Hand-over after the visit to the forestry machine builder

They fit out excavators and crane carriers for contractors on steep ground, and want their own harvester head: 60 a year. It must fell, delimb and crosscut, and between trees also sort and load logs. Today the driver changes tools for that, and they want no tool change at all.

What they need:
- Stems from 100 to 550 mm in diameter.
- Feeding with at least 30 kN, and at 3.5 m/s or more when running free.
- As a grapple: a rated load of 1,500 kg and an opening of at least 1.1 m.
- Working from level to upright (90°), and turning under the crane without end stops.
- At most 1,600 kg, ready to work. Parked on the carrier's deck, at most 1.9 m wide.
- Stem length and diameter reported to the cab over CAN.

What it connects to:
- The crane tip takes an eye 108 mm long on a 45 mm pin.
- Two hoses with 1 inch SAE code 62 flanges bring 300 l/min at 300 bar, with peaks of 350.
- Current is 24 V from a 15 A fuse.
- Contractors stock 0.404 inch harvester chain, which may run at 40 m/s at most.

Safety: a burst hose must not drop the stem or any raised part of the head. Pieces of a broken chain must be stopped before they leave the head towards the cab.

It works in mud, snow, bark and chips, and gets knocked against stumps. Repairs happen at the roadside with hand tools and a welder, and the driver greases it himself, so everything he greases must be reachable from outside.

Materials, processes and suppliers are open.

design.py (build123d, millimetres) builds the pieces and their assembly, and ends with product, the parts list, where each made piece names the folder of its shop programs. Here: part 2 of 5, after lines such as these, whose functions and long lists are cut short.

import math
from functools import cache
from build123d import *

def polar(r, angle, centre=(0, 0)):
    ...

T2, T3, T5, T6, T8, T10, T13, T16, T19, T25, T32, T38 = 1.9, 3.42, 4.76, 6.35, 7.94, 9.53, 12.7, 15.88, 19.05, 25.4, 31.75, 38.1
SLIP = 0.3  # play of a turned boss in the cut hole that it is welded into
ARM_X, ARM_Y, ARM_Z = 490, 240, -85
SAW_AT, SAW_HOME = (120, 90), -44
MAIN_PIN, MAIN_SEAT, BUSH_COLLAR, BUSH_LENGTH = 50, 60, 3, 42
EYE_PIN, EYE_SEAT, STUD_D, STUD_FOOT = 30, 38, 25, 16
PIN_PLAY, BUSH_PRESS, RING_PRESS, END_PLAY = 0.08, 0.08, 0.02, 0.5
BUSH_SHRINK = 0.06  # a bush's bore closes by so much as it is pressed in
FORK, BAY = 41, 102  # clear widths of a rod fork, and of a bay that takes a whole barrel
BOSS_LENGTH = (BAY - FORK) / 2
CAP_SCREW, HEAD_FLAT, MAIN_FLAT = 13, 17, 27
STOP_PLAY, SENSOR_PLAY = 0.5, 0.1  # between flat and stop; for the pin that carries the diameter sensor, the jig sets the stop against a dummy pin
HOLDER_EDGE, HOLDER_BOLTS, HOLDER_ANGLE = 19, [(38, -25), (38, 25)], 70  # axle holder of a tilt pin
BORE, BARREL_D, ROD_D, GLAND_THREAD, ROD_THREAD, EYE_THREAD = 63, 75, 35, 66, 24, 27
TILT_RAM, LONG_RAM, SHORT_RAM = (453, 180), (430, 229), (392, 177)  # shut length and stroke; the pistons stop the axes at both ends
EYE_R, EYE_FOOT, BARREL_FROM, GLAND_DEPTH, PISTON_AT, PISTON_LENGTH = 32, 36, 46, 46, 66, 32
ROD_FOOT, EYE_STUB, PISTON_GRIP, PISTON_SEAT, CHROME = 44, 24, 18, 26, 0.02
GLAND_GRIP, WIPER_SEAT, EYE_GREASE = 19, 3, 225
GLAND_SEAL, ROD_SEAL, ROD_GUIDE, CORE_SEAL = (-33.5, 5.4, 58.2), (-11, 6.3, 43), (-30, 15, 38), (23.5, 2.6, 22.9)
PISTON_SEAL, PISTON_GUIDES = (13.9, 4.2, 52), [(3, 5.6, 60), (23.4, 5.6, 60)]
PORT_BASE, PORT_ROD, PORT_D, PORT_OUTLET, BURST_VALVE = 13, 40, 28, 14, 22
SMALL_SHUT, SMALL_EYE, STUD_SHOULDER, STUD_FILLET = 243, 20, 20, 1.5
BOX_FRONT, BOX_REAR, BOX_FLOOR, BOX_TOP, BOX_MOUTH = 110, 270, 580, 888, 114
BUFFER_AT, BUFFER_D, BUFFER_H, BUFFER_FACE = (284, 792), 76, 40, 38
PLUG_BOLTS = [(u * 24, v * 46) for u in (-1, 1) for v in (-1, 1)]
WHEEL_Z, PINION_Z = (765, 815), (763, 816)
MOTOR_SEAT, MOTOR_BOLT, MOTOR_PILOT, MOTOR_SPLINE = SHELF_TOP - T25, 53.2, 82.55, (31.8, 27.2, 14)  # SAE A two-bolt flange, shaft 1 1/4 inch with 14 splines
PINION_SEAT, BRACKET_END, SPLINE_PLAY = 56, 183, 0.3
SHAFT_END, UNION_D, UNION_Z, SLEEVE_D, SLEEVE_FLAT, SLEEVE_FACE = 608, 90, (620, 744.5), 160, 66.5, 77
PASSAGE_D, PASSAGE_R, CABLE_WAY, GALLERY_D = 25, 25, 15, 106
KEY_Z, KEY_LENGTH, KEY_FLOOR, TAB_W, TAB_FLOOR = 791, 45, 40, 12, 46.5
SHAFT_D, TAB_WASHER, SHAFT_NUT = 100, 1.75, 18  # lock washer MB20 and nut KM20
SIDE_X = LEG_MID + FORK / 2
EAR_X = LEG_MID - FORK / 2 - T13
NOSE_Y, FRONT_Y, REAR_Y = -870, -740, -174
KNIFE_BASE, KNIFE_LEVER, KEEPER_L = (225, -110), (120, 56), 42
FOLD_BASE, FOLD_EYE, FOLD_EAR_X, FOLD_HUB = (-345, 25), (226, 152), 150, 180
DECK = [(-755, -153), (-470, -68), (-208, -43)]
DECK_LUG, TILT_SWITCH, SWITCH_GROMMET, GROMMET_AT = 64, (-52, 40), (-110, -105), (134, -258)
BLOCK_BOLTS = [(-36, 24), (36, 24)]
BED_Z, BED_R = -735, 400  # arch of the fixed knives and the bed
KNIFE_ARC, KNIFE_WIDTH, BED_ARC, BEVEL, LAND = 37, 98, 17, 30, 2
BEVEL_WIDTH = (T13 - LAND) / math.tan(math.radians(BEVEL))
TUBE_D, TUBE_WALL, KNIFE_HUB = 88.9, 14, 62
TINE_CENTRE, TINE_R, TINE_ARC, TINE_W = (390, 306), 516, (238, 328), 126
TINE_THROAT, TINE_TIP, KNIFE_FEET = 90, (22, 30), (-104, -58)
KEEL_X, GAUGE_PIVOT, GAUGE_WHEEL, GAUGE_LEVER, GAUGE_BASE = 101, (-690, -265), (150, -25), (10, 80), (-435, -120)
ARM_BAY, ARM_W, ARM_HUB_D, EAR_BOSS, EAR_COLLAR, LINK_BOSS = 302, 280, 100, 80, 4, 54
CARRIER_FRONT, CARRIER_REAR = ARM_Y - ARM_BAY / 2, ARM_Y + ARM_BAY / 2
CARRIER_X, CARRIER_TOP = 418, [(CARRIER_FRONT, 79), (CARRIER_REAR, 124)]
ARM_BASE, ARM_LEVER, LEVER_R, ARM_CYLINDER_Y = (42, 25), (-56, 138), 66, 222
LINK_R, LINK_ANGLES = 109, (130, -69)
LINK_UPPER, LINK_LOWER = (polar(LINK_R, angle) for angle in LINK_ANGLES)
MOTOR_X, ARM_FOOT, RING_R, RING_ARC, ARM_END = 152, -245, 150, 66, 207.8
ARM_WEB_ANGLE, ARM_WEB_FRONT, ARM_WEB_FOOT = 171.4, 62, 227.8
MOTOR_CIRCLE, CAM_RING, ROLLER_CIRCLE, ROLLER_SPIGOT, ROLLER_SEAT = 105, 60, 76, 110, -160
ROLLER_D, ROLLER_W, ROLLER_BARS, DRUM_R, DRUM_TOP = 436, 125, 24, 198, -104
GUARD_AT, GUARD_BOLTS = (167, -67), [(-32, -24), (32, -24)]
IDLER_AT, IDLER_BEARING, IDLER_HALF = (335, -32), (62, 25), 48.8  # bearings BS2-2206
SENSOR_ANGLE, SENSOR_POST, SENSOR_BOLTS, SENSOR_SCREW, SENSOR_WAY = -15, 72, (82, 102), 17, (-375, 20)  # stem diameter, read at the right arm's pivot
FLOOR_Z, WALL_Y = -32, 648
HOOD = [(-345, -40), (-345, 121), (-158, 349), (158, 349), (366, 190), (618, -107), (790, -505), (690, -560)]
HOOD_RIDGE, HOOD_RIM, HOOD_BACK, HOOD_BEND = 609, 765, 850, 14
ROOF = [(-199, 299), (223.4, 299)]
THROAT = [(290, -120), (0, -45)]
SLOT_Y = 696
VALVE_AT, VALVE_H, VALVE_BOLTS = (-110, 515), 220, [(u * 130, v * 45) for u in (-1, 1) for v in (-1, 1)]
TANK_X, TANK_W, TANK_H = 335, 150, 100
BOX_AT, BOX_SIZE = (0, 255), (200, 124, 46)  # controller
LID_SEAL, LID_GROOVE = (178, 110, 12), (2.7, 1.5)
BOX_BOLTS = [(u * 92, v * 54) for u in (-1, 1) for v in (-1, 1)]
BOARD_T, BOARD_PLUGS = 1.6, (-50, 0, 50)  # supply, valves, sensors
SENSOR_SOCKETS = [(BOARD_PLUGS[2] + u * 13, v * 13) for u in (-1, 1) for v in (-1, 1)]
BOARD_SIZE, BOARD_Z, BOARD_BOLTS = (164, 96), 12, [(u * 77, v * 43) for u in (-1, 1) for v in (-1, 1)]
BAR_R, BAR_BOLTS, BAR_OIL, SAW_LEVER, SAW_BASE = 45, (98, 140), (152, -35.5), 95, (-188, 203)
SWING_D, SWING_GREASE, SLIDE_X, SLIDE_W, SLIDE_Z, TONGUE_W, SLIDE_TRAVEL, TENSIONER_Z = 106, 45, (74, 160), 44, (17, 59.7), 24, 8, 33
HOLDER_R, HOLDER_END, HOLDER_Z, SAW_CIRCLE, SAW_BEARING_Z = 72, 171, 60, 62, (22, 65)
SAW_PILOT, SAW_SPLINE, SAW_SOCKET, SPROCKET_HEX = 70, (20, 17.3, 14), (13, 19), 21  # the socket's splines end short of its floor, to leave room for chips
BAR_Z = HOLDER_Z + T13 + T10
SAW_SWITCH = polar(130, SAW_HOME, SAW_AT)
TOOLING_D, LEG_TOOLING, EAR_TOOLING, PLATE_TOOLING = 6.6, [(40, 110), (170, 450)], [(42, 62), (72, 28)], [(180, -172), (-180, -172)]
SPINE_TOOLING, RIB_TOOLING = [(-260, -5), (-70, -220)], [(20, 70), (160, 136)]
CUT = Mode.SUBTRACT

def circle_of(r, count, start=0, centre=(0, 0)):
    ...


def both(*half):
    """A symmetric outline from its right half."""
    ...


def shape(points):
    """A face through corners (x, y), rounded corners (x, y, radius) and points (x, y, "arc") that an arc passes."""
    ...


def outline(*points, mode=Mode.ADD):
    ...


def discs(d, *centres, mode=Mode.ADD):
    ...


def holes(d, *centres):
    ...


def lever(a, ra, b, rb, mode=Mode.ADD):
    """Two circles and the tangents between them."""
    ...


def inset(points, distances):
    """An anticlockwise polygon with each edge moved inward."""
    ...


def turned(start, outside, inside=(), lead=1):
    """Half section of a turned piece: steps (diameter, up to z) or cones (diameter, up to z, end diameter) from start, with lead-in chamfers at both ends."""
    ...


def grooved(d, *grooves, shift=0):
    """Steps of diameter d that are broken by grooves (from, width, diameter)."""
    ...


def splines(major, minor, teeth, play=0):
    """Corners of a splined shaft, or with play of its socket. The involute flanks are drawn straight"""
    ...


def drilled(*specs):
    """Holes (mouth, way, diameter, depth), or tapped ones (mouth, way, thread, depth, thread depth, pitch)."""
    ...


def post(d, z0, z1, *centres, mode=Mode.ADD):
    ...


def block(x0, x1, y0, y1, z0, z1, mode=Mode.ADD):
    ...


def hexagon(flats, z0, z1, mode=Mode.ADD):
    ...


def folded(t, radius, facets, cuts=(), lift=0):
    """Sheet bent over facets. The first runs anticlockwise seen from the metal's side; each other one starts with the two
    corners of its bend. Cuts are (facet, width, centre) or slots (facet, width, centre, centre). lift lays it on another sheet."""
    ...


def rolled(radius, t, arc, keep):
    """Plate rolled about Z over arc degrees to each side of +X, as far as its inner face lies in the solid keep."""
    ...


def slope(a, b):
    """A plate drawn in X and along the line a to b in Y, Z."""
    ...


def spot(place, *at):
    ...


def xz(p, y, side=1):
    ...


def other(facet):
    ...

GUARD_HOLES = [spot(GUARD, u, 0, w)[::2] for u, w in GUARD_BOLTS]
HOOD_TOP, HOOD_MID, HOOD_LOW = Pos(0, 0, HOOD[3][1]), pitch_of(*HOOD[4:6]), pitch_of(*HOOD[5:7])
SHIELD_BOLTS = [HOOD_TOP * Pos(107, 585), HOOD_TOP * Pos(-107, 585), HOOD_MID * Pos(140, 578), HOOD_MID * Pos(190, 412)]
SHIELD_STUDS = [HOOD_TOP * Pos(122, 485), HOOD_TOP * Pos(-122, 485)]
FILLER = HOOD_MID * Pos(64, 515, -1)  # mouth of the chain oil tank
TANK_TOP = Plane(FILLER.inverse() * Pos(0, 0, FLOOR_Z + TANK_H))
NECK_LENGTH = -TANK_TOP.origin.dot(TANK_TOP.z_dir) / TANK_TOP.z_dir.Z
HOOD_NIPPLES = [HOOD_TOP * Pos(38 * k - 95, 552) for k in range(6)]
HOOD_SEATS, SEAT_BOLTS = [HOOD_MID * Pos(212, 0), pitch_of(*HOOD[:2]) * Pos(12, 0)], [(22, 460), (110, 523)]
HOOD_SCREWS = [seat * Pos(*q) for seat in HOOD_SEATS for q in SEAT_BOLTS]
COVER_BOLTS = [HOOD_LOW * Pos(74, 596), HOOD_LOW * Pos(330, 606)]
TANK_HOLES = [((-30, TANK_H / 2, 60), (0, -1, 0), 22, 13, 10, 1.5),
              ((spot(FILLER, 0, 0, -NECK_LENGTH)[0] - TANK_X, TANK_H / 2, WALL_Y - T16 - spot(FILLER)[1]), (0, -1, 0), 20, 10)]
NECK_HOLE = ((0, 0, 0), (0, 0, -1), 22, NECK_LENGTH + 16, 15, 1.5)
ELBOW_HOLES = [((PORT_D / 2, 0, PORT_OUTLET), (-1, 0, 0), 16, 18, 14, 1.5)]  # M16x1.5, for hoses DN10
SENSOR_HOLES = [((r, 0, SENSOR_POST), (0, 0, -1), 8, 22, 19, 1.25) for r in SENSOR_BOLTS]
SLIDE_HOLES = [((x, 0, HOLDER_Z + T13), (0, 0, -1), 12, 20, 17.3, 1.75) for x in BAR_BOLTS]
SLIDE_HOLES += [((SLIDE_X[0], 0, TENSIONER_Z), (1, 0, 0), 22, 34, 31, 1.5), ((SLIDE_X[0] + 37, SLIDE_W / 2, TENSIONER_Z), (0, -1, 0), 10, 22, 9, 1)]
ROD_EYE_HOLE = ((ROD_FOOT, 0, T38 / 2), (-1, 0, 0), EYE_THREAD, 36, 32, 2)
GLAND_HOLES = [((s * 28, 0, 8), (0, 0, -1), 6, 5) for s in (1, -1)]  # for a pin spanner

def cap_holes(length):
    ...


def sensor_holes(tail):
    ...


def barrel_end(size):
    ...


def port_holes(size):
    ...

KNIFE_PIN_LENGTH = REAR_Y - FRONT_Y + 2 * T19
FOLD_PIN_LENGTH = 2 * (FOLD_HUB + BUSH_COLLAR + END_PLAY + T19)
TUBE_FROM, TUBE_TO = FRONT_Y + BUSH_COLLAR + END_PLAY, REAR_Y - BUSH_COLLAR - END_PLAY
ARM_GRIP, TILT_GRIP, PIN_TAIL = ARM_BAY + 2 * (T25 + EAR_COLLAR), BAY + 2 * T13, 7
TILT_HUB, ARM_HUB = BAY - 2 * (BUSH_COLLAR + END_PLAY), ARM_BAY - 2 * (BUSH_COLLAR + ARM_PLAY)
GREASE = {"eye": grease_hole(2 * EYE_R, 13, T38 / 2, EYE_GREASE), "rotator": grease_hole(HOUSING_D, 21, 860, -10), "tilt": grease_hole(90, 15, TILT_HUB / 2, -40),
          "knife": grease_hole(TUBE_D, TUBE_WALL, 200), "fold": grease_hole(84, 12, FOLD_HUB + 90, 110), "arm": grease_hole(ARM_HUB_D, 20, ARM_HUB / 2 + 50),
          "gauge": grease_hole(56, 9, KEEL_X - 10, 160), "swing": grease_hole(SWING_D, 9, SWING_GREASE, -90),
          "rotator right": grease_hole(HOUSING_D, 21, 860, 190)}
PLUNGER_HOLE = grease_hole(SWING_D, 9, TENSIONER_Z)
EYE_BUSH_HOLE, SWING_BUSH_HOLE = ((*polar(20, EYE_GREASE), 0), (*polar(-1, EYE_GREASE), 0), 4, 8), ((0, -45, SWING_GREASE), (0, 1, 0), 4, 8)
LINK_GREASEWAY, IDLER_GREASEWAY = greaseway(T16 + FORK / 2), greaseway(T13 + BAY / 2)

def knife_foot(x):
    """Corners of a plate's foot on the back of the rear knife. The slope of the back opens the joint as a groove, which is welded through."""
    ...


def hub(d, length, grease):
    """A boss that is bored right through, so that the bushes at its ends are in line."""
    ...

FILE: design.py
@cache
def make_left_cheek():
    with BuildPart() as p:
        a, b = (323, NOSE_Y, -275), (351, FRONT_Y, -262)
        add(folded(T8, 18, [[a, b, (351, FRONT_Y, -138), (323, NOSE_Y, -179)], [a, b, (297, FRONT_Y, -379), (268, -825, -416), (247, -905, -424)]]))
    return p.part


@cache
def make_right_cheek():
    with BuildPart() as p:
        add(make_left_cheek().mirror(Plane.YZ))
    return p.part


@cache
def make_skirt():
    with BuildPart() as p:
        with BuildSketch():
            outline((FRONT_Y, 0), (-554, 0, 10), (-554, 92, 10), (FRONT_Y, 92))
            holes(11, (FRONT_Y + 22, 40))
        extrude(amount=T8)
    return p.part


@cache
def make_fixed_knife():
    with BuildPart() as p:
        back = KNIFE_WIDTH - BEVEL_WIDTH
        section = shape([(BED_R - T13, 0), (BED_R, 0), (BED_R, back), (BED_R - T13 + LAND, KNIFE_WIDTH), (BED_R - T13, KNIFE_WIDTH)])
        revolve(Rot(0, 0, -KNIFE_ARC) * (Plane.XZ * section), revolution_arc=2 * KNIFE_ARC)
    return p.part


@cache
def make_knife_bracket():
    with BuildPart() as p:
        with BuildSketch():
            outline((REAR_Y + T19, -200), (REAR_Y + T19, -310), *knife_foot(215), (-42, -370, 15), (-42, -200, 15))
        extrude(amount=T16)
    return p.part


@cache
def make_nose_block():
    with BuildPart() as p:
        with BuildSketch():
            with Locations((0, 14)):
                RectangleRounded(122, 52, 10)
            holes(14, *BLOCK_BOLTS)
        extrude(amount=22)
        post(21, 8, 22, *BLOCK_BOLTS, mode=CUT)
    return p.part


@cache
def make_block_sleeve():
    with BuildPart() as p:
        post(13.9, 0, 8)
        post(20, 8, 10)
        post(10.5, 0, 10, mode=CUT)
    return p.part


@cache
def make_deck():
    with BuildPart() as p:
        front, knee, rear = DECK
        right = [(134.5, *knee), (296, *knee), (296, *rear), (201.5, *rear), (186.4, -286, -50.4)]
        main = [(-308, *front), (308, *front), (308, -500, -77), right[1], right[0], (110, -556.8, -93.9)]
        add(folded(T5, 8, [[*main, *other(main[:1:-1])], right, other(right)],
                   [(k, 11, spot(place)) for k, place in zip((0, 0, 1, 2), deck_screws())]))
    return p.part


def deck_screws():
    return [place * Pos(s * (x - DECK_LUG), v) * Rot(0, 0, 90 - 90 * s)
            for place, x, v in ((slope(*DECK[:2]), SIDE_X, 45), (slope(*DECK[1:]), EAR_X, 169)) for s in (1, -1)]


@cache
def make_deck_lug():
    with BuildPart() as p:
        with BuildSketch():
            outline((DECK_LUG, -18), (DECK_LUG, 18), (0, 18), (-18, 0, "arc"), (0, -18))
            holes(10, (0, 0))
        extrude(amount=T13)
    return p.part


@cache
def make_hump():
    with BuildPart() as p:
        a, b, c, d, e = (126, -389, 76), (103, -190, 112), (106, -552, -42), (181, -285, -10), (196, -208, -33.5)
        foot, heel = (106, -552, -94), (181, -285, -62)
        wing = [[a, c, d], [a, b, e, d], [d, c, foot, (143, -420, -63), heel], [e, d, heel, (196, -208, -62)]]
        facets = [[*other([a]), a, b, *other([b])], [*other([a]), a, c, *other([c])], [*other([c]), c, foot, *other([foot])], *wing, *map(other, wing)]
        add(folded(T5, 7, facets, [(0, 42, (0, -333, 86)), (0, 44, (0, -228, 105), (0, -170, 116))]))
    return p.part


# ---------------------------------------------------------------- knife arms


@cache
def make_knife_tube():
    with BuildPart() as p:
        post(TUBE_D, KNIFE_HUB, TUBE_TO - TUBE_FROM - KNIFE_HUB)
        post(TUBE_D - 2 * TUBE_WALL, 0, TUBE_TO - TUBE_FROM, mode=CUT)
        drilled(GREASE["knife"])
    return p.part


@cache
def make_knife_hub():
    with BuildPart() as p:
        revolve(turned(0, [(TUBE_D, KNIFE_HUB), (TUBE_D - 2 * TUBE_WALL - SLIP, KNIFE_HUB + 10)], [(MAIN_SEAT, BUSH_LENGTH + 3), (MAIN_PIN + 2, KNIFE_HUB + 10)]))
    return p.part


@cache
def make_knife_lever():
    with BuildPart() as p:
        with BuildSketch():
            reach = math.hypot(*KNIFE_LEVER)
            lever((0, 0), 60, (reach, 0), 36)
            holes(TUBE_D + SLIP, (0, 0))
            holes(EYE_PIN, (reach, 0))
            holes(10, (reach - KEEPER_L, 0))
        extrude(amount=T16)
    return p.part


@cache
def make_keeper():
    with BuildPart() as p:
        with BuildSketch():
            lever((0, 0), 26, (KEEPER_L, 0), 13)
            holes(EYE_PIN + 0.2, (0, 0))
            holes(11, (KEEPER_L, 0))
        extrude(amount=T6)
    return p.part


@cache
def make_tine_rib():
    with BuildPart() as p:
        with BuildSketch():
            # A wide throat runs from the hub into the blade's seat, with no step or weld end where the moment is greatest.
            seat, hub_r, far = TINE_R + T13, 62, math.hypot(*TINE_CENTRE)
            reach = hub_r + TINE_THROAT
            way = math.degrees(math.atan2(*TINE_CENTRE[::-1]) - math.acos((reach ** 2 + far ** 2 - (seat - TINE_THROAT) ** 2) / (2 * reach * far)))
            centre = polar(reach, way)
            start = math.degrees(math.atan2(centre[1] - TINE_CENTRE[1], centre[0] - TINE_CENTRE[0]))
            tip, middle, root = (polar(seat, angle, TINE_CENTRE) for angle in (TINE_ARC[1] - 5, 270, start))
            outline(polar(hub_r, 178), (107, -257, "arc"), (400, -309), (630, -216, "arc"), (tip[0] + 6, tip[1] - 6), tip, (*middle, "arc"), root,
                    (*polar(TINE_THROAT, 195, centre), "arc"), polar(hub_r, way), (0, hub_r, "arc"))
            holes(TUBE_D + SLIP, (0, 0))
        extrude(amount=T32)
    return p.part


@cache
def make_tine_blade():
    with BuildPart() as p:
        arc = (TINE_ARC[1] - TINE_ARC[0]) / 2
        edge, back = TINE_W / 2, TINE_W / 2 - BEVEL_WIDTH
        section = shape([(TINE_R, -edge), (TINE_R + LAND, -edge), (TINE_R + T13, -back), (TINE_R + T13, back), (TINE_R + LAND, edge), (TINE_R, edge)])
        revolve(Rot(0, 0, -arc) * (Plane.XZ * section), revolution_arc=2 * arc)
        with BuildSketch(Plane.YZ.rotated((0, 0, arc - 1)).offset(TINE_R - 5)):  # the tip's corners are clipped
            end = TINE_R * math.radians(1)
            for s in (1, -1):
                outline((end - TINE_TIP[0] * 1.1, s * (edge + TINE_TIP[1] / 10)), (end + TINE_TIP[0] / 10, s * (edge - TINE_TIP[1] * 1.1)), (end + 5, s * (edge + 5)))
        extrude(amount=T13 + 10, mode=CUT)
    return p.part


@cache
def make_tine_gusset():
    with BuildPart() as p:
        with BuildSketch():
            outline((0, 0), (72, 0), (72, 8), (8, 84), (0, 84))
        extrude(amount=T10)
    return p.part


# ---------------------------------------------------------------- measuring unit


@cache
def make_gauge_arm():
    with BuildPart() as p:
        with BuildSketch():
            lever((0, 0), 42, GAUGE_WHEEL, 42)
            lever((0, 0), 40, GAUGE_LEVER, 22)
            holes(56 + SLIP, (0, 0), GAUGE_WHEEL)
            holes(STUD_FOOT + SLIP, GAUGE_LEVER)
        extrude(amount=T19)
    return p.part


@cache
def make_gauge_hub():
    with BuildPart() as p:
        length = 2 * (KEEL_X - END_PLAY)
        revolve(turned(0, [(56, length)], [(EYE_SEAT, length)]))
        drilled(GREASE["gauge"])
    return p.part


@cache
def make_gauge_spacer():
    with BuildPart() as p:
        revolve(turned(26, [(26, 44)], [(20.2, 44)], 0.3))
    return p.part


@cache
def make_gauge_housing():
    with BuildPart() as p:
        revolve(turned(14, [(56, 78)], [(42 - RING_PRESS, 26), (37, 44), (42 - RING_PRESS, 66), (45, 78)], 0.5))
    return p.part


@cache
def make_gauge_shaft():
    with BuildPart() as p:
        revolve(turned(-T13 / 2, [(20, T13 / 2), (26, 14), (20.01, 55), (20, 62)], lead=0.5))
        drilled(((0, 0, 62), (0, 0, -1), 6.1, 3))
    return p.part


@cache
def make_gauge_wheel():
    with BuildPart() as p:
        with BuildSketch():
            outline(*[polar(70 if k % 2 else 80, 7.5 * k) for k in range(48)])
            holes(20.2, (0, 0))
        extrude(amount=T13)
    return p.part


# ---------------------------------------------------------------- carrier


def on_top(y, height=0):
    """A point over the carrier's top plate."""
    (y0, z0), (y1, z1) = (spot(slope(*CARRIER_TOP), 0, v, T16)[1:] for v in (0, 100))
    return y, z0 + (y - y0) * (z1 - z0) / (y1 - y0) + height


def carrier_plate(top):
    ear = (ARM_X, ARM_Z)
    outline(*both((200, -48, 200), (330, -70, 100), polar(62, 240, ear), (*polar(62, -45, ear), "arc"), polar(62, 34, ear), (CARRIER_X, top)))
    holes(EAR_BOSS + SLIP, ear, (-ARM_X, ARM_Z))


@cache
def make_carrier_front():
    with BuildPart() as p:
        with BuildSketch():
            carrier_plate(CARRIER_TOP[0][1] - 1.8)
            holes(48, ARM_BASE, (-ARM_BASE[0], ARM_BASE[1]))  # way in for the base pins
        extrude(amount=T25)
    return p.part


@cache
def make_carrier_doubler():
    with BuildPart() as p:
        with BuildSketch():
            outline(*both((200, -43, 200), (330, -65, 100), (385, -84, 10), (385, -48, 20), (230, -2, 100)))  # ties the arm pivots together
        extrude(amount=T25)
    return p.part


@cache
def make_carrier_rear():
    with BuildPart() as p:
        with BuildSketch():
            carrier_plate(CARRIER_TOP[1][1])
            lever((-130, 50), 42, (-215, 50), 42, CUT)  # hose ways
            lever((-25, 78), 26, (50, 78), 26, CUT)
            holes(36, spot(SHIELD_BOLTS[3])[::2])
            holes(16, SENSOR_WAY)
        extrude(amount=T25)
    return p.part


@cache
def make_carrier_top():
    with BuildPart() as p:
        with BuildSketch():
            outline(*both((CARRIER_X, -12), (CARRIER_X, math.dist(*CARRIER_TOP) + 6)))
        extrude(amount=T16)
    return p.part


@cache
def make_carrier_cheek():
    with BuildPart() as p:
        with BuildSketch():
            outline((24, 262), (32, 262), (122, 362), (122, CARRIER_REAR), (0.5, CARRIER_REAR))
        extrude(amount=T6)
    return p.part


@cache
def make_carrier_ear():
    with BuildPart() as p:
        with BuildSketch():
            front = CARRIER_FRONT - T25  # it runs on over the carrier's top as a rib
            outline((front, -48), on_top(front), on_top(CARRIER_REAR), on_top(CARRIER_REAR, 15), (70, 172, 60), polar(70, 146), (-70, 0, "arc"), polar(70, -74))
            holes(MAIN_PIN, (0, 0))
            holes(TOOLING_D, *RIB_TOOLING)
        extrude(amount=T19)
    return p.part


@cache
def make_ear_boss():
    with BuildPart() as p:
        revolve(turned(-T25, [(EAR_BOSS, 0), (112, EAR_COLLAR)], [(MAIN_PIN, EAR_COLLAR)]))
    return p.part


@cache
def make_fold_lug():
    with BuildPart() as p:
        with BuildSketch():
            foot = [on_top(80, 15), on_top(80), on_top(CARRIER_REAR), on_top(CARRIER_REAR, 10)]
            outline(*foot, polar(36, 77, FOLD_EYE), (*polar(36, 100, FOLD_EYE), "arc"), polar(36, 120, FOLD_EYE))
            holes(EYE_PIN, FOLD_EYE)
        extrude(amount=T16)
    return p.part


def anchor(y):
    """Hangs from the carrier's top and holds the bases of both arm cylinders."""
    (y0, z0), (y1, z1) = CARRIER_TOP
    with BuildPart() as p:
        with BuildSketch():
            outline(*both((80, -12, 30), (105, z0 + (y - y0) * (z1 - z0) / (y1 - y0))))
            holes(EYE_PIN, ARM_BASE, (-ARM_BASE[0], ARM_BASE[1]))
        extrude(amount=T13)
    return p.part


@cache
def make_front_anchor():
    return anchor(ARM_CYLINDER_Y - BAY / 2 - T13)


@cache
def make_rear_anchor():
    return anchor(ARM_CYLINDER_Y + BAY / 2)


@cache
def make_idler_bracket():
    with BuildPart() as p:
        with BuildSketch():
            outline((CARRIER_REAR, -48), (CARRIER_REAR, 50), polar(30, 135, IDLER_AT), (*polar(30, 200, IDLER_AT), "arc"), polar(30, 280, IDLER_AT))
            holes(EYE_PIN, IDLER_AT)
        extrude(amount=T13)
    return p.part


@cache
def make_idler():
    with BuildPart() as p:
        seat, inner = IDLER_BEARING[0] - RING_PRESS, IDLER_HALF - IDLER_BEARING[1]
        revolve(turned(-IDLER_HALF, [(84, IDLER_HALF)], [(seat, -inner), (55, inner), (seat, IDLER_HALF)]))
    return p.part


@cache
def make_idler_spacer():
    with BuildPart() as p:
        half = IDLER_HALF - IDLER_BEARING[1]
        revolve(turned(-half, [(38, half)], [*grooved(EYE_PIN + SLIP, (-4, 8, 33)), (EYE_PIN + SLIP, half)], 0.5))  # groove and hole pass the grease
        drilled(EYE_BUSH_HOLE)
    return p.part


@cache
def make_floor():
    with BuildPart() as p:
        with BuildSketch():
            outline((HOOD[0][0], CARRIER_REAR + T25), (420, CARRIER_REAR + T25), (420, WALL_Y - T16), (HOOD[0][0], WALL_Y - T16))
            holes(13.5, *[(VALVE_AT[0] + u, VALVE_AT[1] + v) for u, v in VALVE_BOLTS])
        extrude(amount=T16)
    return p.part


@cache
def make_oil_tank():
    with BuildPart() as p:
        with BuildSketch():
            RectangleRounded(TANK_W, TANK_H, 12)
            RectangleRounded(TANK_W - 12, TANK_H - 12, 6, mode=CUT)
        extrude(amount=WALL_Y - T16 - CARRIER_REAR - T25)
        drilled(*TANK_HOLES)
    return p.part


@cache
def make_filler_neck():
    with BuildPart() as p:
        post(32, -2 * NECK_LENGTH, 0)
        split(bisect_by=TANK_TOP)
        drilled(NECK_HOLE)
    return p.part


@cache
def make_saw_wall():
    with BuildPart() as p:
        with BuildSketch():
            outline(HOOD[0], (*HOOD[1], HOOD_BEND), (-182.6, 319), (197.2, 319), *[(*q, HOOD_BEND) for q in HOOD[4:7]], HOOD[7], *[(*q, 300) for q in THROAT])
            holes(90.2, SAW_AT)
            holes(13.5, *circle_of(SAW_CIRCLE, 4, SAW_HOME + 45, SAW_AT))
            holes(STUD_FOOT + SLIP, SAW_BASE)
            holes(18, SAW_SWITCH)
            holes(50, (-80, 105))  # hose ways
            holes(24, (300, 165))
            holes(36, *[spot(place)[::2] for place in SHIELD_BOLTS[2:] + COVER_BOLTS])  # the hood's nuts pass here
            holes(6, *[(BOX_AT[0] + u, BOX_AT[1] + v) for u, v in BOX_BOLTS])
        extrude(amount=T16)
    return p.part


@cache
def make_hood_seat():
    with BuildPart() as p:
        with BuildSketch():
            outline((0, 436, 15), (132, 490, 15), (132, WALL_Y - T16), (0, WALL_Y - T16))
            holes(10, *SEAT_BOLTS)
        extrude(amount=T13)
    return p.part


@cache
def make_hood():
    with BuildPart() as p:
        h, front, rim, ridge = HOOD, 450, HOOD_RIM, HOOD_RIDGE
        facets = [[xz(h[2], front), xz(h[3], front), xz(h[3], ridge), xz(h[2], ridge)],
                  [xz(h[2], ridge), xz(h[3], ridge), xz(ROOF[1], rim), xz(ROOF[0], rim)],
                  [xz(h[3], ridge), xz(h[3], front), xz(h[4], 560), xz(h[4], rim), xz(ROOF[1], rim)],
                  [xz(h[4], 560), xz(h[4], rim), xz(h[5], rim), xz(h[5], 540), *[spot(HOOD_MID, *q) for q in ((250, 392), (130, 392), (60, 425))]],
                  [xz(h[5], 540), xz(h[5], rim), xz(h[6], rim), xz(h[6], 580)],
                  [xz(h[6], 580), xz(h[6], rim), xz(h[7], rim), xz(h[7], 580)],
                  [xz(h[2], ridge), xz(h[2], front), xz(h[1], 419), xz(h[1], rim), xz(ROOF[0], rim)],
                  [xz(h[1], 419), xz(h[1], rim), xz(h[0], rim), xz(h[0], 419)]]
        cuts = [(k, 62, spot(place, u - 40, SLOT_Y), spot(place, u + 40, SLOT_Y))
                for k, place, u in ((3, HOOD_MID, 148), (3, HOOD_MID, 302), (4, HOOD_LOW, 100), (4, HOOD_LOW, 256))]
        for d, facet, places in ((13.5, (0, 0, 3, 3), SHIELD_BOLTS), (21, (0, 0), SHIELD_STUDS), (44, [3], [FILLER]), (8, [0] * 6, HOOD_NIPPLES),
                                 (11, (3, 3, 7, 7), HOOD_SCREWS), (13.5, (4, 4), COVER_BOLTS)):
            cuts += [(k, d, spot(place)) for k, place in zip(facet, places)]
        add(folded(T8, HOOD_BEND, facets, cuts))
    return p.part


@cache
def make_shot_guard():
    with BuildPart() as p:
        beside_chain = WALL_Y + BAR_Z - 7  # it stops a broken chain behind the hood's slots
        low = [spot(HOOD_LOW, *q, -42) for q in ((4.5, WALL_Y), (4.5, HOOD_RIM), (215, HOOD_RIM), (215, beside_chain), (350, beside_chain), (350, WALL_Y))]
        add(folded(T13, 26, [low[::-1], [*low[:2], *[spot(HOOD_MID, 30, y, -42) for y in (HOOD_RIM, WALL_Y)]]]))
    return p.part


@cache
def make_hood_back():
    with BuildPart() as p:
        rim = [HOOD[6], HOOD[5], HOOD[4], ROOF[1], ROOF[0], HOOD[1], HOOD[0]]
        back = inset([*rim, THROAT[0], HOOD[7]], [120, 125, 115, 100, 80, 70, 0, 0, 0])[1:7]
        back = [tuple(b + 0.55 * (q - p) for b, p, q in zip(back[0], HOOD[5], HOOD[6])), *back]
        back, rim = [xz(q, HOOD_BACK) for q in back], [xz(q, HOOD_RIM + 0.1) for q in rim]
        throat = [xz(q, HOOD_BACK) for q in THROAT]  # the stem passes under it
        hips = [[back[k + 1], back[k], rim[k], rim[k + 1]] for k in range(6)]
        add(folded(T8, 10, [[*back[::-1], *throat], *hips, [back[0], rim[0], xz(HOOD[7], HOOD_RIM + 0.1)]]))
    return p.part


@cache
def make_shield():
    with BuildPart() as p:
        h, knee, seam = HOOD, 387, HOOD_RIDGE - 4
        a, b, c, d, lip = xz(h[4], 540), spot(HOOD_MID, 68, 378), xz(h[3], knee), (260, 350, 150), (150, 273, 295)
        shelf, far = spot(HOOD_MID, 17, 499.5), (-325, knee, 145.4)
        facets = [[xz(h[2], knee), c, xz(h[3], seam), xz(h[2], seam)],
                  [xz(h[2], knee), c, lip, *other([lip])],
                  [xz(h[3], seam), c, a, xz(h[4], seam)],
                  [a, xz(h[4], seam), *[spot(HOOD_MID, *q) for q in ((135, seam), (162, 594), (180, 566), (218, 384))], b, shelf],
                  [a, c, d], [c, lip, d], [shelf, b, (330, 364, 144)],
                  [xz(h[2], seam), xz(h[2], knee), far, (far[0], seam, far[2])], [far, xz(h[2], knee), *other([lip])]]
        cuts = [(3, 60, spot(FILLER))]
        for d, facet, places in ((13.5, (0, 0, 3, 3), SHIELD_BOLTS), (22, (0, 0), SHIELD_STUDS), (22, [0] * 6, HOOD_NIPPLES)):
            cuts += [(k, d, spot(place)) for k, place in zip(facet, places)]
        add(folded(T3, HOOD_BEND, facets, cuts, lift=T8))
    return p.part


@cache
def make_saw_cover():
    with BuildPart() as p:
        a, b = xz(HOOD[5], 614), xz(HOOD[5], 425)
        low = [a, b, *[spot(HOOD_LOW, *q) for q in ((232, 470), (296, 468), (440, 555), (432, 643))]]
        mid = [b, a, *[spot(HOOD_MID, *q) for q in ((335, 481), (262, 402), (350, 402))]]
        add(folded(T5, HOOD_BEND, [low, mid], [(0, 13.5, spot(place)) for place in COVER_BOLTS], lift=T8))
    return p.part


# ---------------------------------------------------------------- roller arms


@cache
def make_arm_hub():
    return hub(ARM_HUB_D, ARM_HUB, GREASE["arm"])


def arm_plate():
    outline((-62, -22), (30, ARM_FOOT), (ARM_END, ARM_FOOT), (ARM_END, -108), (48, 50))
    Circle(68)


def arm_plate_holes():
    holes(ARM_HUB_D + SLIP, (0, 0))
    holes(9, *GUARD_HOLES)


@cache
def make_arm_front_plate():
    with BuildPart() as p:
        with BuildSketch():
            arm_plate()
            lever((0, 0), 67, LINK_UPPER, 36)
            arm_plate_holes()
            holes(EYE_PIN, LINK_UPPER, LINK_LOWER)
        extrude(amount=T16)
    return p.part


@cache
def make_arm_rear_plate():
    with BuildPart() as p:
        with BuildSketch():
            arm_plate()
            arm_plate_holes()
        extrude(amount=T16)
    return p.part


@cache
def make_arm_lever():
    with BuildPart() as p:
        with BuildSketch():
            eye = (math.hypot(*ARM_LEVER), 0)
            lever((0, 0), LEVER_R, eye, 34)
            holes(ARM_HUB_D + SLIP, (0, 0))
            holes(EYE_PIN, eye)
        extrude(amount=T16)
    return p.part


@cache
def make_link_cheek():
    with BuildPart() as p:
        with BuildSketch():
            lever((0, 0), LEVER_R, (LINK_R, 0), 34)
            holes(ARM_HUB_D + SLIP, (0, 0))
            holes(EYE_PIN, (LINK_R, 0))
        extrude(amount=T16)
    return p.part


@cache
def make_arm_ring():
    with BuildPart() as p:
        keep = Solid.extrude(Plane.XZ.offset(-200) * shape([(0, 0), (200, 0), (200, 20), (0, 160)]), (0, -400, 0))
        add(rolled(RING_R - T13, T13, RING_ARC, keep))
    return p.part


@cache
def make_motor_plate():
    with BuildPart() as p:
        with BuildSketch():
            half = ARM_W / 2 - T16
            corner = math.sqrt((RING_R - T13) ** 2 - half ** 2)
            outline((30 - MOTOR_X, -half), (corner, -half), (RING_R - T13, 0, "arc"), (corner, half), (30 - MOTOR_X, half))
            holes(175.4, (0, 0))
            holes(16, *circle_of(MOTOR_CIRCLE, 6, 30))
        extrude(amount=T19)
    return p.part


@cache
def make_arm_web():
    with BuildPart() as p:
        with BuildSketch():
            rear = ARM_W / 2 - T16
            outline((-ARM_WEB_FRONT, ARM_HUB_D / 2), (rear, ARM_HUB_D / 2), (rear, ARM_WEB_FOOT), (-ARM_WEB_FRONT, ARM_WEB_FOOT))
            with Locations(*[(ARM_CYLINDER_Y - ARM_Y + s * (FORK + T16) / 2, 0) for s in (1, -1)]):
                Rectangle(T16 + SLIP, 2 * LEVER_R, mode=CUT)
        extrude(amount=T8)
    return p.part


@cache
def make_hose_guard():
    with BuildPart() as p:
        half = ARM_W / 2 - T16 - T2
        section = [(-half, -42), (-half, 2), (-48, 34), (48, 34), (half, 2), (half, -42)]
        facets = [[(-48, *a), (48, *a), (48, *b), (-48, *b)] for a, b in zip(section, section[1:])]
        add(folded(T2, 6, facets, [(k, 9, (u, 0, w)) for k in (0, 4) for u, w in GUARD_BOLTS]))
    return p.part


@cache
def make_centring_link():
    with BuildPart() as p:
        with BuildSketch():
            upper, lower = (ARM_X + LINK_UPPER[0], ARM_Z + LINK_UPPER[1]), (-ARM_X - LINK_LOWER[0], ARM_Z + LINK_LOWER[1])
            knees = [(-170, -42, 31), (-380, -156, 28)]  # cranked over the stem, and deepest there
            edge = lambda s: [(upper[0], upper[1] + 24 * s), *[(x, z + half * s, 200) for x, z, half in knees], (lower[0], lower[1] + 24 * s)]
            outline(*edge(1), *edge(-1)[::-1])
            discs(80, upper, lower)
            holes(LINK_BOSS + SLIP, upper, lower)
        extrude(amount=T25)
    return p.part


@cache
def make_link_boss():
    with BuildPart() as p:
        revolve(turned(-19, [(LINK_BOSS, 19)], [(EYE_SEAT, 19)]))
    return p.part


@cache
def make_sensor_block():
    with BuildPart() as p:
        block(SENSOR_BOLTS[0] - 10, SENSOR_BOLTS[1] + 10, -12.5, 12.5, 0, SENSOR_POST)  # reaches past the carrier's ear
        drilled(*SENSOR_HOLES)
    return p.part


@cache
def make_magnet_arm():
    with BuildPart() as p:
        with BuildSketch():
            lever((0, 0), 34, (SENSOR_BOLTS[1], 0), 14)  # it carries the magnet over the sensor and shields both
            holes(8, (0, 0))
            holes(8.4, *[(r, 0) for r in SENSOR_BOLTS])
        extrude(amount=T6)
    return p.part


@cache
def make_roller_drum():
    with BuildPart() as p:
        revolve(Rot(0, 0, 0.1) * (Plane.XZ * shape([(DRUM_R - T16, 0), (DRUM_R, 0), (DRUM_R, ROLLER_W), (DRUM_R - T16, ROLLER_W)])), revolution_arc=359.8)
    return p.part


@cache
def make_roller_disc():
    with BuildPart() as p:
        with BuildSketch():
            Circle(DRUM_R - T16 - 0.1)
            holes(ROLLER_SPIGOT + 0.3, (0, 0))
            holes(17.5, *circle_of(ROLLER_CIRCLE, 10))
            with PolarLocations(0, 6):
                outline((120, -24, 12), (162, -40, 12), (162, 40, 12), (120, 24, 12), mode=CUT)
        extrude(amount=T19)
    return p.part


@cache
def make_roller_bar():
    with BuildPart() as p:
        with BuildSketch():
            step, high = ROLLER_W / 4, ROLLER_D / 2 - DRUM_R
            teeth = [q for k in range(4) for q in ((step * k + 3, 10), (step * (k + 0.5) - 2, high), (step * (k + 0.5) + 2, high), (step * (k + 1) - 3, 10))]
            outline((3, 0), *teeth, (ROLLER_W - 3, 0))
        extrude(amount=T10)
    return p.part


# ---------------------------------------------------------------- saw


@cache
def make_saw_hub():
    with BuildPart() as p:
        top = HOLDER_Z + T13 + 0.4
        revolve(turned(-T16 + 0.5, [(90, 0), (150, 14), (80 - PIN_PLAY, top), (76.5, top + 2.65), (80 - PIN_PLAY, 80)],
                       [(SAW_PILOT, 7 - T16), (52 - RING_PRESS, SAW_BEARING_Z[0] + 15), (46, SAW_BEARING_Z[1]), (52 - RING_PRESS, 80)], 0.5))
        post(12, 0, 14, *circle_of(SAW_CIRCLE, 4, 45), mode=CUT)
    return p.part


@cache
def make_swing_ring():
    with BuildPart() as p:
        revolve(turned(14.4, [(SWING_D, HOLDER_Z + T13)], [(88, HOLDER_Z + T13)]))
        drilled(GREASE["swing"], PLUNGER_HOLE)
    return p.part


@cache
def make_swing_bush():
    with BuildPart() as p:
        revolve(turned(14.2, [(88 + BUSH_PRESS, HOLDER_Z + T13 + 0.2)], [(80 + BUSH_SHRINK, HOLDER_Z + T13 + 0.2)], 0.5))
        drilled(SWING_BUSH_HOLE)
    return p.part


@cache
def make_bar_holder():
    with BuildPart() as p:
        with BuildSketch():
            # Wide cheeks take the bar's feed force off the end of the slot; one corner is cut back for the oil line
            outline((0, HOLDER_R), (-HOLDER_R, 0, "arc"), (0, -HOLDER_R), (96, -HOLDER_R, 20), (140, -30, 20), (HOLDER_END, -30, 14), (HOLDER_END, 20, 30), (150, HOLDER_R, 20))
            lever((0, 0), 71, (-SAW_LEVER, 0), 22)
            holes(SWING_D + SLIP, (0, 0))
            holes(STUD_FOOT + SLIP, (-SAW_LEVER, 0))
            lever((BAR_BOLTS[0] - SLIDE_TRAVEL, 0), TONGUE_W / 2 + 0.3, (BAR_BOLTS[1] + SLIDE_TRAVEL, 0), TONGUE_W / 2 + 0.3, CUT)
        extrude(amount=T13)
    return p.part


@cache
def make_bar_slide():
    with BuildPart() as p:
        # The bar is clamped on its tongue, which runs in the holder's slot. The tensioner inside it pushes off the swing ring.
        with BuildSketch(Plane.XY.offset(SLIDE_Z[0])):
            with Locations((sum(SLIDE_X) / 2, 0)):
                RectangleRounded(SLIDE_X[1] - SLIDE_X[0], SLIDE_W, 4)
        extrude(amount=SLIDE_Z[1] - SLIDE_Z[0])
        with BuildSketch(Plane.XY.offset(SLIDE_Z[1])):
            lever((BAR_BOLTS[0], 0), TONGUE_W / 2, (BAR_BOLTS[1], 0), TONGUE_W / 2)
        extrude(amount=HOLDER_Z + T13 - SLIDE_Z[1])
        drilled(*SLIDE_HOLES)
    return p.part


@cache
def make_saw_spacer():
    with BuildPart() as p:
        revolve(turned(SAW_BEARING_Z[0] + 15, [(32, SAW_BEARING_Z[1])], [(25.2, SAW_BEARING_Z[1])], 0.3))
    return p.part


@cache
def make_bar_clamp():
    with BuildPart() as p:
        with BuildSketch():
            outline((66, -28, 10), (135, -43.5, 10), (164, -43.5, 10), (164, 43.5, 10), (135, 43.5, 10), (66, 28, 10))
            holes(13.5, *[(x, 0) for x in BAR_BOLTS])
            holes(6, BAR_OIL)  # chain oil
        extrude(amount=T10)
    return p.part


@cache
def make_chain_catcher():
    with BuildPart() as p:
        post(20, 0, 26)
    return p.part

@cache
def make_saw_shaft():
    with BuildPart() as p:
        seat = SAW_BEARING_Z[1] + 15
        revolve(turned(-6, [(38, 20), (32, SAW_BEARING_Z[0]), (25.01, seat - 1), (24.96, seat + 11), (17, seat + 15), (20, seat + 39)], lead=0.5))
        drilled(((0, 0, -6), (0, 0, 1), SAW_SPLINE[1] + SPLINE_PLAY, SAW_SOCKET[1] + 6))
        extrude(Plane.XY.offset(-6) * shape(splines(*SAW_SPLINE, SPLINE_PLAY)), SAW_SOCKET[0] + 6, mode=CUT)  # their play takes up the motor's run-out
        with BuildSketch(Plane.XY.offset(seat - 1)):
            Circle(15)
            outline(*circle_of(SPROCKET_HEX / math.sqrt(3), 6), mode=CUT)  # the hexagon drives the sprocket
        extrude(amount=12, mode=CUT)
    return p.part


# ---------------------------------------------------------------- controller


@cache
def make_controller_box():
    with BuildPart() as p:
        with BuildSketch():
            RectangleRounded(*BOX_SIZE[:2], 8)
            holes(6.6, *BOX_BOLTS)
        extrude(amount=BOX_SIZE[2])
        with BuildSketch(Plane.XY.offset(BOARD_Z)):
            RectangleRounded(BOARD_SIZE[0] + 8, BOARD_SIZE[1] + 8, 9)
        extrude(amount=BOX_SIZE[2], mode=CUT)
        with BuildSketch(Plane.XY.offset(5)):
            RectangleRounded(BOARD_SIZE[0] - 20, BOARD_SIZE[1] + 8, 9)
        extrude(amount=BOX_SIZE[2], mode=CUT)
        with BuildSketch(Plane.XY.offset(BOX_SIZE[2])):
            for s, mode in ((1, Mode.ADD), (-1, CUT)):
                RectangleRounded(LID_SEAL[0] + s * LID_GROOVE[0], LID_SEAL[1] + s * LID_GROOVE[0], LID_SEAL[2] + s * LID_GROOVE[0] / 2, mode=mode)
        extrude(amount=-LID_GROOVE[1], mode=CUT)
        drilled(*box_holes())
    return p.part


def box_holes():
    return [((x, y, BOARD_Z), (0, 0, -1), 3, 9.5, 8, 0.5) for x, y in BOARD_BOLTS]


@cache
def make_controller_lid():
    with BuildPart() as p:
        with BuildSketch():
            RectangleRounded(*BOX_SIZE[:2], 8)
            holes(6.6, *BOX_BOLTS)
            holes(25, *[(x, 0) for x in BOARD_PLUGS[:2]])
            holes(16, *SENSOR_SOCKETS)
        extrude(amount=T5)
    return p.part


@cache
def make_controller_board():
    with BuildPart() as p:
        with BuildSketch():
            Rectangle(*BOARD_SIZE)
            holes(3.2, *BOARD_BOLTS)
        extrude(amount=BOARD_T)
    return p.part


# ---------------------------------------------------------------- cylinders


def barrel(size):
    end = barrel_end(size)
    relief = end - GLAND_GRIP - 4
    with BuildPart() as p:
        revolve(turned(BARREL_FROM, [(BARREL_D, end)],
                       [(BORE, relief - 3), (BORE, relief, GLAND_THREAD - 1.5), (GLAND_THREAD + 0.4, end - GLAND_GRIP), (GLAND_THREAD, end)], 0.5))  # a cone of 14 degrees leads the seals in
        drilled(*port_holes(size))
    return p.part


def rod(size):
    """Screwed into piston and eye. It is drawn as ground, and is 35 f7 with its chrome; the gland rides up the cone at the piston's end."""
    shoulder, foot, d = PISTON_AT + PISTON_LENGTH, size[0] - ROD_FOOT, ROD_D - 0.04 - 2 * CHROME
    with BuildPart() as p:
        revolve(turned(PISTON_AT + 0.5, [(ROD_THREAD, PISTON_AT + PISTON_GRIP - 1.5), (ROD_THREAD - 3, PISTON_AT + PISTON_GRIP + 2),
                                         *grooved(PISTON_SEAT - 0.05, CORE_SEAL, shift=PISTON_AT), (PISTON_SEAT - 0.05, shoulder), (d - 2.4, shoulder + 4, d), (d, foot),
                                         (EYE_THREAD - 3, foot + 4), (EYE_THREAD, foot + EYE_STUB)]))
    return p.part


@cache
def make_tilt_barrel():
    return barrel(TILT_RAM)


@cache
def make_long_barrel():
    return barrel(LONG_RAM)


@cache
def make_short_barrel():
    return barrel(SHORT_RAM)


@cache
def make_tilt_rod():
    return rod(TILT_RAM)


@cache
def make_long_rod():
    return rod(LONG_RAM)


@cache
def make_short_rod():
    return rod(SHORT_RAM)


@cache
def make_cylinder_cap():
    with BuildPart() as p:
        revolve(turned(EYE_FOOT, [(BARREL_D, BARREL_FROM), (BORE - SLIP, BARREL_FROM + 4), (40, PISTON_AT)]))
    return p.part


def eye_outline(foot):
    return shape([(foot, -22), (foot, 22), polar(EYE_R, 72), (-EYE_R, 0, "arc"), polar(EYE_R, -72)])


@cache
def make_cylinder_eye():
    with BuildPart() as p:
        extrude(eye_outline(EYE_FOOT), T38)
        post(EYE_SEAT, 0, T38, mode=CUT)
        drilled(GREASE["eye"])
    return p.part


@cache
def make_rod_eye():
    with BuildPart() as p:
        extrude(eye_outline(ROD_FOOT), T38)
        post(EYE_SEAT, 0, T38, mode=CUT)
        drilled(GREASE["eye"], ROD_EYE_HOLE)
    return p.part


@cache
def make_cylinder_port():
    with BuildPart() as p:
        revolve(turned(-4, [(11.8, 0), (PORT_D, 2 * PORT_OUTLET - 2)], lead=0.5))
        drilled(((0, 0, -4), (0, 0, 1), 9, PORT_OUTLET + 4), *ELBOW_HOLES)
    return p.part


@cache
def make_gland():
    with BuildPart() as p:
        bore = ROD_D + 0.4  # the rod touches only guide ring, seal and wiper
        revolve(turned(-GLAND_DEPTH, [(50, GLAND_SEAL[0] - 2.5), *grooved(BORE - 0.1, GLAND_SEAL), (BORE - 0.1, -GLAND_GRIP), (GLAND_THREAD, -3), (BORE, 0), (BARREL_D, 8)],
                       [*grooved(bore, ROD_GUIDE, ROD_SEAL), (bore, WIPER_SEAT), (45, 8)], 0.5))
        drilled(*GLAND_HOLES)
    return p.part


@cache
def make_piston():
    with BuildPart() as p:
        revolve(turned(0, [*grooved(BORE - SLIP, PISTON_SEAL, *PISTON_GUIDES), (BORE - SLIP, PISTON_LENGTH)], [(ROD_THREAD, PISTON_GRIP), (PISTON_SEAT, PISTON_LENGTH)], 0.6))
    return p.part


# ---------------------------------------------------------------- pins and bushes


@cache
def make_main_bush():
    with BuildPart() as p:
        bore = MAIN_PIN + BUSH_SHRINK
        revolve(turned(-BUSH_LENGTH, [(MAIN_SEAT + BUSH_PRESS, 0), (76, BUSH_COLLAR)], [(bore, -22), (MAIN_PIN + 2, -18), (bore, BUSH_COLLAR)], 0.6))
    return p.part


@cache
def make_eye_bush():
    with BuildPart() as p:
        half = FORK / 2 - END_PLAY
        outside, bore = EYE_SEAT + BUSH_PRESS, EYE_PIN + BUSH_SHRINK  # hardened; a groove on each side passes the grease whichever way it is pressed in
        revolve(turned(-half, [*grooved(outside, (-3, 6, outside - 1.4)), (outside, half)], [*grooved(bore, (-3, 6, bore + 1.4)), (bore, half)], 0.6))
        drilled(EYE_BUSH_HOLE)
    return p.part


def pin(d, grip, head, ways=()):
    """A headed pin with a DIN 471 groove. The head has a recess or a greaseway, and a flat that keeps the pin from turning."""
    groove, width, flat = {EYE_PIN: (28.6, 1.6, HEAD_FLAT), MAIN_PIN: (47, 2.15, MAIN_FLAT)}[d]
    with BuildPart() as p:
        revolve(turned(-grip - PIN_TAIL, [(d - PIN_PLAY, -grip - END_PLAY - width), (groove, -grip - END_PLAY), (d - PIN_PLAY, 0), (d + 14, head)]))
        drilled(*ways or [((0, 0, head), (0, 0, -1), d / 2, 5)])
        block(flat, d, -d, d, 0, head, CUT)
    return p.part


@cache
def make_tilt_pin():
    with BuildPart() as p:
        revolve(turned(-TILT_GRIP - 15, [(MAIN_PIN - PIN_PLAY, 0), (MAIN_PIN + 14, 8)]))
        drilled(((0, 0, 8), (0, 0, -1), MAIN_PIN / 2, 5))
        block(HOLDER_EDGE, MAIN_PIN, -MAIN_PIN, MAIN_PIN, -TILT_GRIP - T6 - END_PLAY, -TILT_GRIP + END_PLAY, CUT)  # slot for the axle holder
    return p.part


@cache
def make_axle_holder():
    with BuildPart() as p:
        with BuildSketch():
            outline((HOLDER_EDGE + 0.2, -40, 3), (53, -40, 8), (53, 40, 8), (HOLDER_EDGE + 0.2, 40, 3))
            holes(11, *HOLDER_BOLTS)
        extrude(amount=T6)
    return p.part


@cache
def make_arm_pin():
    return pin(MAIN_PIN, ARM_GRIP, 6, [((0, 0, 6), (0, 0, -1), MAIN_PIN / 2, 5), *sensor_holes(-ARM_GRIP - PIN_TAIL)])


@cache
def make_rod_pin():
    return pin(EYE_PIN, FORK + 2 * T16, 5)


@cache
def make_base_pin():
    return pin(EYE_PIN, BAY + 2 * T13, 5)


@cache
def make_link_pin():
    return pin(EYE_PIN, FORK + 2 * T16, 5, LINK_GREASEWAY)


@cache
def make_idler_pin():
    return pin(EYE_PIN, BAY + 2 * T13, 5, IDLER_GREASEWAY)


@cache
def make_long_base_pin():
    return pin(EYE_PIN, BAY + T13 + T19, 5)


@cache
def make_gauge_pin():
    return pin(EYE_PIN, 2 * (KEEL_X + T10), 5)


def capped_pin(length):
    with BuildPart() as p:
        revolve(turned(0, [(MAIN_PIN - PIN_PLAY, length)], lead=0.3))
        drilled(*cap_holes(length))
    return p.part


@cache
def make_knife_pin():
    return capped_pin(KNIFE_PIN_LENGTH)


@cache
def make_fold_pin():
    return capped_pin(FOLD_PIN_LENGTH)


@cache
def make_pin_stop():
    with BuildPart() as p:
        with BuildSketch():
            outline((HEAD_FLAT + STOP_PLAY, -18), (HEAD_FLAT + 13, -18), (HEAD_FLAT + 13, 18), (HEAD_FLAT + STOP_PLAY, 18))
        extrude(amount=T5)
    return p.part


@cache
def make_pin_cap():
    with BuildPart() as p:
        with BuildSketch():
            Circle(38)
            holes(11, (0, CAP_SCREW), (0, -CAP_SCREW))
        extrude(amount=T8)
    return p.part


@cache
def make_locking_cap():
    with BuildPart() as p:
        add(make_pin_cap())
        block(-MAIN_PIN, MAIN_PIN, MAIN_FLAT, MAIN_PIN, 0, T8, CUT)
    return p.part


@cache
def make_lever_pin():
    with BuildPart() as p:
        revolve(turned(-FORK - 2 * T16, [(EYE_PIN - PIN_PLAY, T6 + 0.5)]))
    return p.part


@cache
def make_pin_boss():
    with BuildPart() as p:
        revolve(turned(0, [(54, BOSS_LENGTH)], [(EYE_PIN, BOSS_LENGTH)]))  # bored in line with its plate, it carries the pin close to the eye
    return p.part


@cache
def make_small_stud():
    with BuildPart() as p:
        end = STUD_SHOULDER + SMALL_EYE
        d = STUD_D - 0.05
        revolve(turned(-T8, [(STUD_FOOT, 0), (34, STUD_SHOULDER), (d, end + 0.1), (23.9, end + 1.4), (d, end + 4)], lead=0.5))
        fillet(p.edges().filter_by(GeomType.CIRCLE).filter_by(lambda e: abs(e.radius - d / 2) + abs(e.arc_center.Z - STUD_SHOULDER) < 0.01), STUD_FILLET)
    return p.part


# ---------------------------------------------------------------- bought units


@cache
def make_buffer():
    with BuildPart() as p:
        revolve(turned(0, [(BUFFER_D, BUFFER_H)], [(13, 14), (20, BUFFER_H)], 2))
    return p.part


@cache
def make_connector():
    with BuildPart() as p:
        extrude(shape(both((37, -54, 8), (37, 54, 8))), 8)
        extrude(shape(both((11, -52, 4), (35, -28, 6), (35, 28, 6), (11, 52, 4))), 20)
        post(5.5, 0, 8, *PLUG_BOLTS, mode=CUT)
        post(30, 0, 14, mode=CUT)
    return p.part


@cache
def make_fitting():
    with BuildPart() as p:
        post(22, -11, 20)  # the taper stud seals in its thread
        hexagon(27, 3, 12)
        hexagon(30, 20, 42)
        post(15, -11, 42, mode=CUT)
    return p.part


@cache
def make_main_fitting():
    with BuildPart() as p:
        post(33, -15, 20)
        hexagon(41, 0, 12)
        hexagon(46, 20, 42)
        post(PASSAGE_D - 1, -15, 42, mode=CUT)
    return p.part


@cache
def make_burst_valve():
    with BuildPart() as p:
        post(16, -11, 0)
        hexagon(22, 0, BURST_VALVE)
        post(9, -11, BURST_VALVE, mode=CUT)
    return p.part


@cache
def make_flush_nipple():
    with BuildPart() as p:
        post(8, -6, 1)
        hexagon(9, 1, 4.5)
        post(4, 3, 4.5, mode=CUT)
    return p.part


@cache
def make_lid_seal():
    with BuildPart() as p:
        path = shape(both(*[(LID_SEAL[0] / 2, s * LID_SEAL[1] / 2, LID_SEAL[2]) for s in (-1, 1)])).outer_wire()
        add(Solid.sweep(Plane(path @ 0, z_dir=path % 0) * Face(Wire.make_circle(1)), path))
    return p.part


@cache
def make_grease_nipple():
    with BuildPart() as p:
        post(8, -6, 0)
        hexagon(11, 0, 5)
        post(5, 5, 10)
        with Locations((0, 0, 11)):
            Sphere(3.3)
    return p.part


def ring(bore, outside, width, lead=0.3):
    with BuildPart() as p:
        revolve(turned(0, [(outside, width)], [(bore, width)], lead))
    return p.part


@cache
def make_taper_cone():
    return ring(100, 124, 32)


@cache
def make_taper_cup():
    return ring(124.2, 150, 32)


@cache
def make_lip_seal():
    return ring(119.8, 150, 10)


@cache
def make_rod_wiper():
    return ring(ROD_D - 0.2, 45, 5)


@cache
def make_washer():
    return ring(13, 24, 2.5, 0.1)


@cache
def make_groove_ring(bore, outside, width):
    """A seal as it lies in its groove; lips and energiser are left off"""
    return ring(bore, outside, width, 0.2)


@cache
def make_guide_ring(bore, outside, width):
    with BuildPart() as p:
        add(ring(bore, outside, width, 0.2))
        block(0, outside, -1, 1, 0, width, CUT)
    return p.part


@cache
def make_tab_washer():
    with BuildPart() as p:
        with BuildSketch():
            Circle(60)
            with PolarLocations(63, 16):
                Rectangle(16, 9)
            holes(SHAFT_D + 0.2, (0, 0))
            outline((TAB_FLOOR, -TAB_W / 2), (55, -TAB_W / 2), (55, TAB_W / 2), (TAB_FLOOR, TAB_W / 2))
        extrude(amount=TAB_WASHER)
        block(63.25, 72, -5, 5, 0, TAB_WASHER, CUT)
        block(61.5, 63.25, -4.3, 4.3, -8, TAB_WASHER)  # this tab is bent into a slot of the nut
    return p.part


@cache
def make_ball_ring(bore, outside, width):
    return ring(bore, outside, width)


@cache
def make_circlip(groove, outside, width):
    with BuildPart() as p:
        post(outside, 0, width)
        post(groove - 0.08, 0, width, mode=CUT)  # it grips the floor of its groove
        block(0, outside, -1.5, 1.5, 0, width, CUT)
    return p.part


@cache
def make_o_ring(bore, cord):
    with BuildPart() as p:
        Torus((bore + cord) / 2, cord / 2)
    return p.part


@cache
def make_bolt(d, length):
    flats, head = {8: (13, 5.3), 10: (16, 6.4), 12: (18, 7.5), 16: (24, 10), 20: (30, 12.5)}[d]
    with BuildPart() as p:
        post(d, -length, 0)
        hexagon(flats, 0, head)
    return p.part


@cache
def make_cap_screw(d, length):
    head, key = {3: (5.5, 2.5), 5: (8.5, 4), 6: (10, 5), 10: (16, 8), 12: (18, 10), 16: (24, 14)}[d]
    with BuildPart() as p:
        post(d, -length, 0)
        post(head, 0, d)
        hexagon(key, 0.45 * d, d, CUT)
    return p.part


@cache
def make_button_screw(length):
    with BuildPart() as p:
        revolve(Plane.XZ * shape([(0, -length), (5, -length), (5, 0), (8.75, 0), (8.75, 0.8), (6.8, 3.6, "arc"), (3.6, 5.5), (0, 5.5)]))
        hexagon(6, 2, 5.5, CUT)
    return p.part


@cache
def make_nut(d, flats, height, insert=0):
    with BuildPart() as p:
        hexagon(flats, 0, height)
        post(0.9 * flats, 0, height + insert)
        post(d, 0, height + insert, mode=CUT)
    return p.part


@cache
def make_lock_nut(d, outside, width):
    with BuildPart() as p:
        revolve(turned(0, [(outside, width)], [(d, width)], 0.5))
        with PolarLocations(outside / 2, 4):
            Box((outside - d) / 4, width / 2, 3 * width, mode=CUT)
    return p.part


@cache
def make_shaft_plug():
    with BuildPart() as p:
        post(16, -16, 0)
        hexagon(8, -6.2, 0, CUT)
    return p.part


@cache
def make_magnet():
    with BuildPart() as p:
        post(6, 0, 3)
    return p.part


@cache
def make_shaft_key():
    with BuildPart() as p:
        with BuildSketch():
            Rectangle(28, KEY_LENGTH)
        extrude(amount=16)
    return p.part


@cache
def make_slip_ring_rotor():
    with BuildPart() as p:
        post(18, 0, 12)
        post(30, -12, 0)
        post(11, -12, 12, mode=CUT)
    return p.part


@cache
def make_slip_ring_case():
    with BuildPart() as p:
        post(84, BOX_FLOOR - SHAFT_END, -3)
        post(30.2, -12.1, -3, mode=CUT)
        post(5, BOX_FLOOR - SHAFT_END, BOX_FLOOR - SHAFT_END + 12, (18, 0), (-18, 0), mode=CUT)
    return p.part


@cache
def make_rotator_motor():
    with BuildPart() as p:
        with BuildSketch():
            lever((0, 0), 48, (MOTOR_BOLT, 0), 14)
            lever((0, 0), 47.5, (-MOTOR_BOLT, 0), 14)
            holes(13.5, (MOTOR_BOLT, 0), (-MOTOR_BOLT, 0))
        extrude(amount=-15)
        post(MOTOR_PILOT - 0.05, 0, 6)
        post(84, -136, -15)
        post(35.2, -30, 6, mode=CUT)
    return p.part


@cache
def make_rotator_motor_shaft():
    with BuildPart() as p:
        shoulder = PINION_Z[0] - MOTOR_SEAT
        post(35, -29.9, shoulder)
        extrude(Plane.XY.offset(shoulder) * shape(splines(*MOTOR_SPLINE)), 40)
    return p.part


@cache
def make_feed_motor():
    with BuildPart() as p:
        revolve(Plane.XZ * shape([(45.1, -140), (76, -140), (88, -CAM_RING), (122, -CAM_RING), (122, 0), (87.5, 0), (87.5, 62), (70, 78), (66, 104),
                                  (0, 104), (0, -20), (45.1, -20)]))
        block(-62, 10, -42, 42, 70, 116)  # port block
        post(16, 60, 84, *circle_of(76, 8, 22.5))
        post(17.5, -CAM_RING, 0, *circle_of(MOTOR_CIRCLE, 6, 30), mode=CUT)
    return p.part


@cache
def make_feed_motor_shaft():
    with BuildPart() as p:
        revolve(turned(ROLLER_SEAT - 22, [(ROLLER_SPIGOT, ROLLER_SEAT), (184, -141), (90, -20.1)]))
        post(16, ROLLER_SEAT, -141, *circle_of(ROLLER_CIRCLE, 10), mode=CUT)
    return p.part


@cache
def make_saw_motor():
    with BuildPart() as p:
        with BuildSketch():
            RectangleRounded(118, 118, 14)
            holes(13.5, *circle_of(SAW_CIRCLE, 4, 45))
        extrude(amount=-14)
        post(92, -120, -14)
        block(-38, 38, -32, 32, -160, -120)
        post(SAW_PILOT - 0.04, 0, 6)
        post(20.2, -30, 6, mode=CUT)
    return p.part


@cache
def make_saw_motor_shaft():
    with BuildPart() as p:
        post(20, -29.9, 7)
        extrude(Plane.XY.offset(7) * shape(splines(*SAW_SPLINE)), T16 + SAW_SOCKET[0] - 7.5)
    return p.part
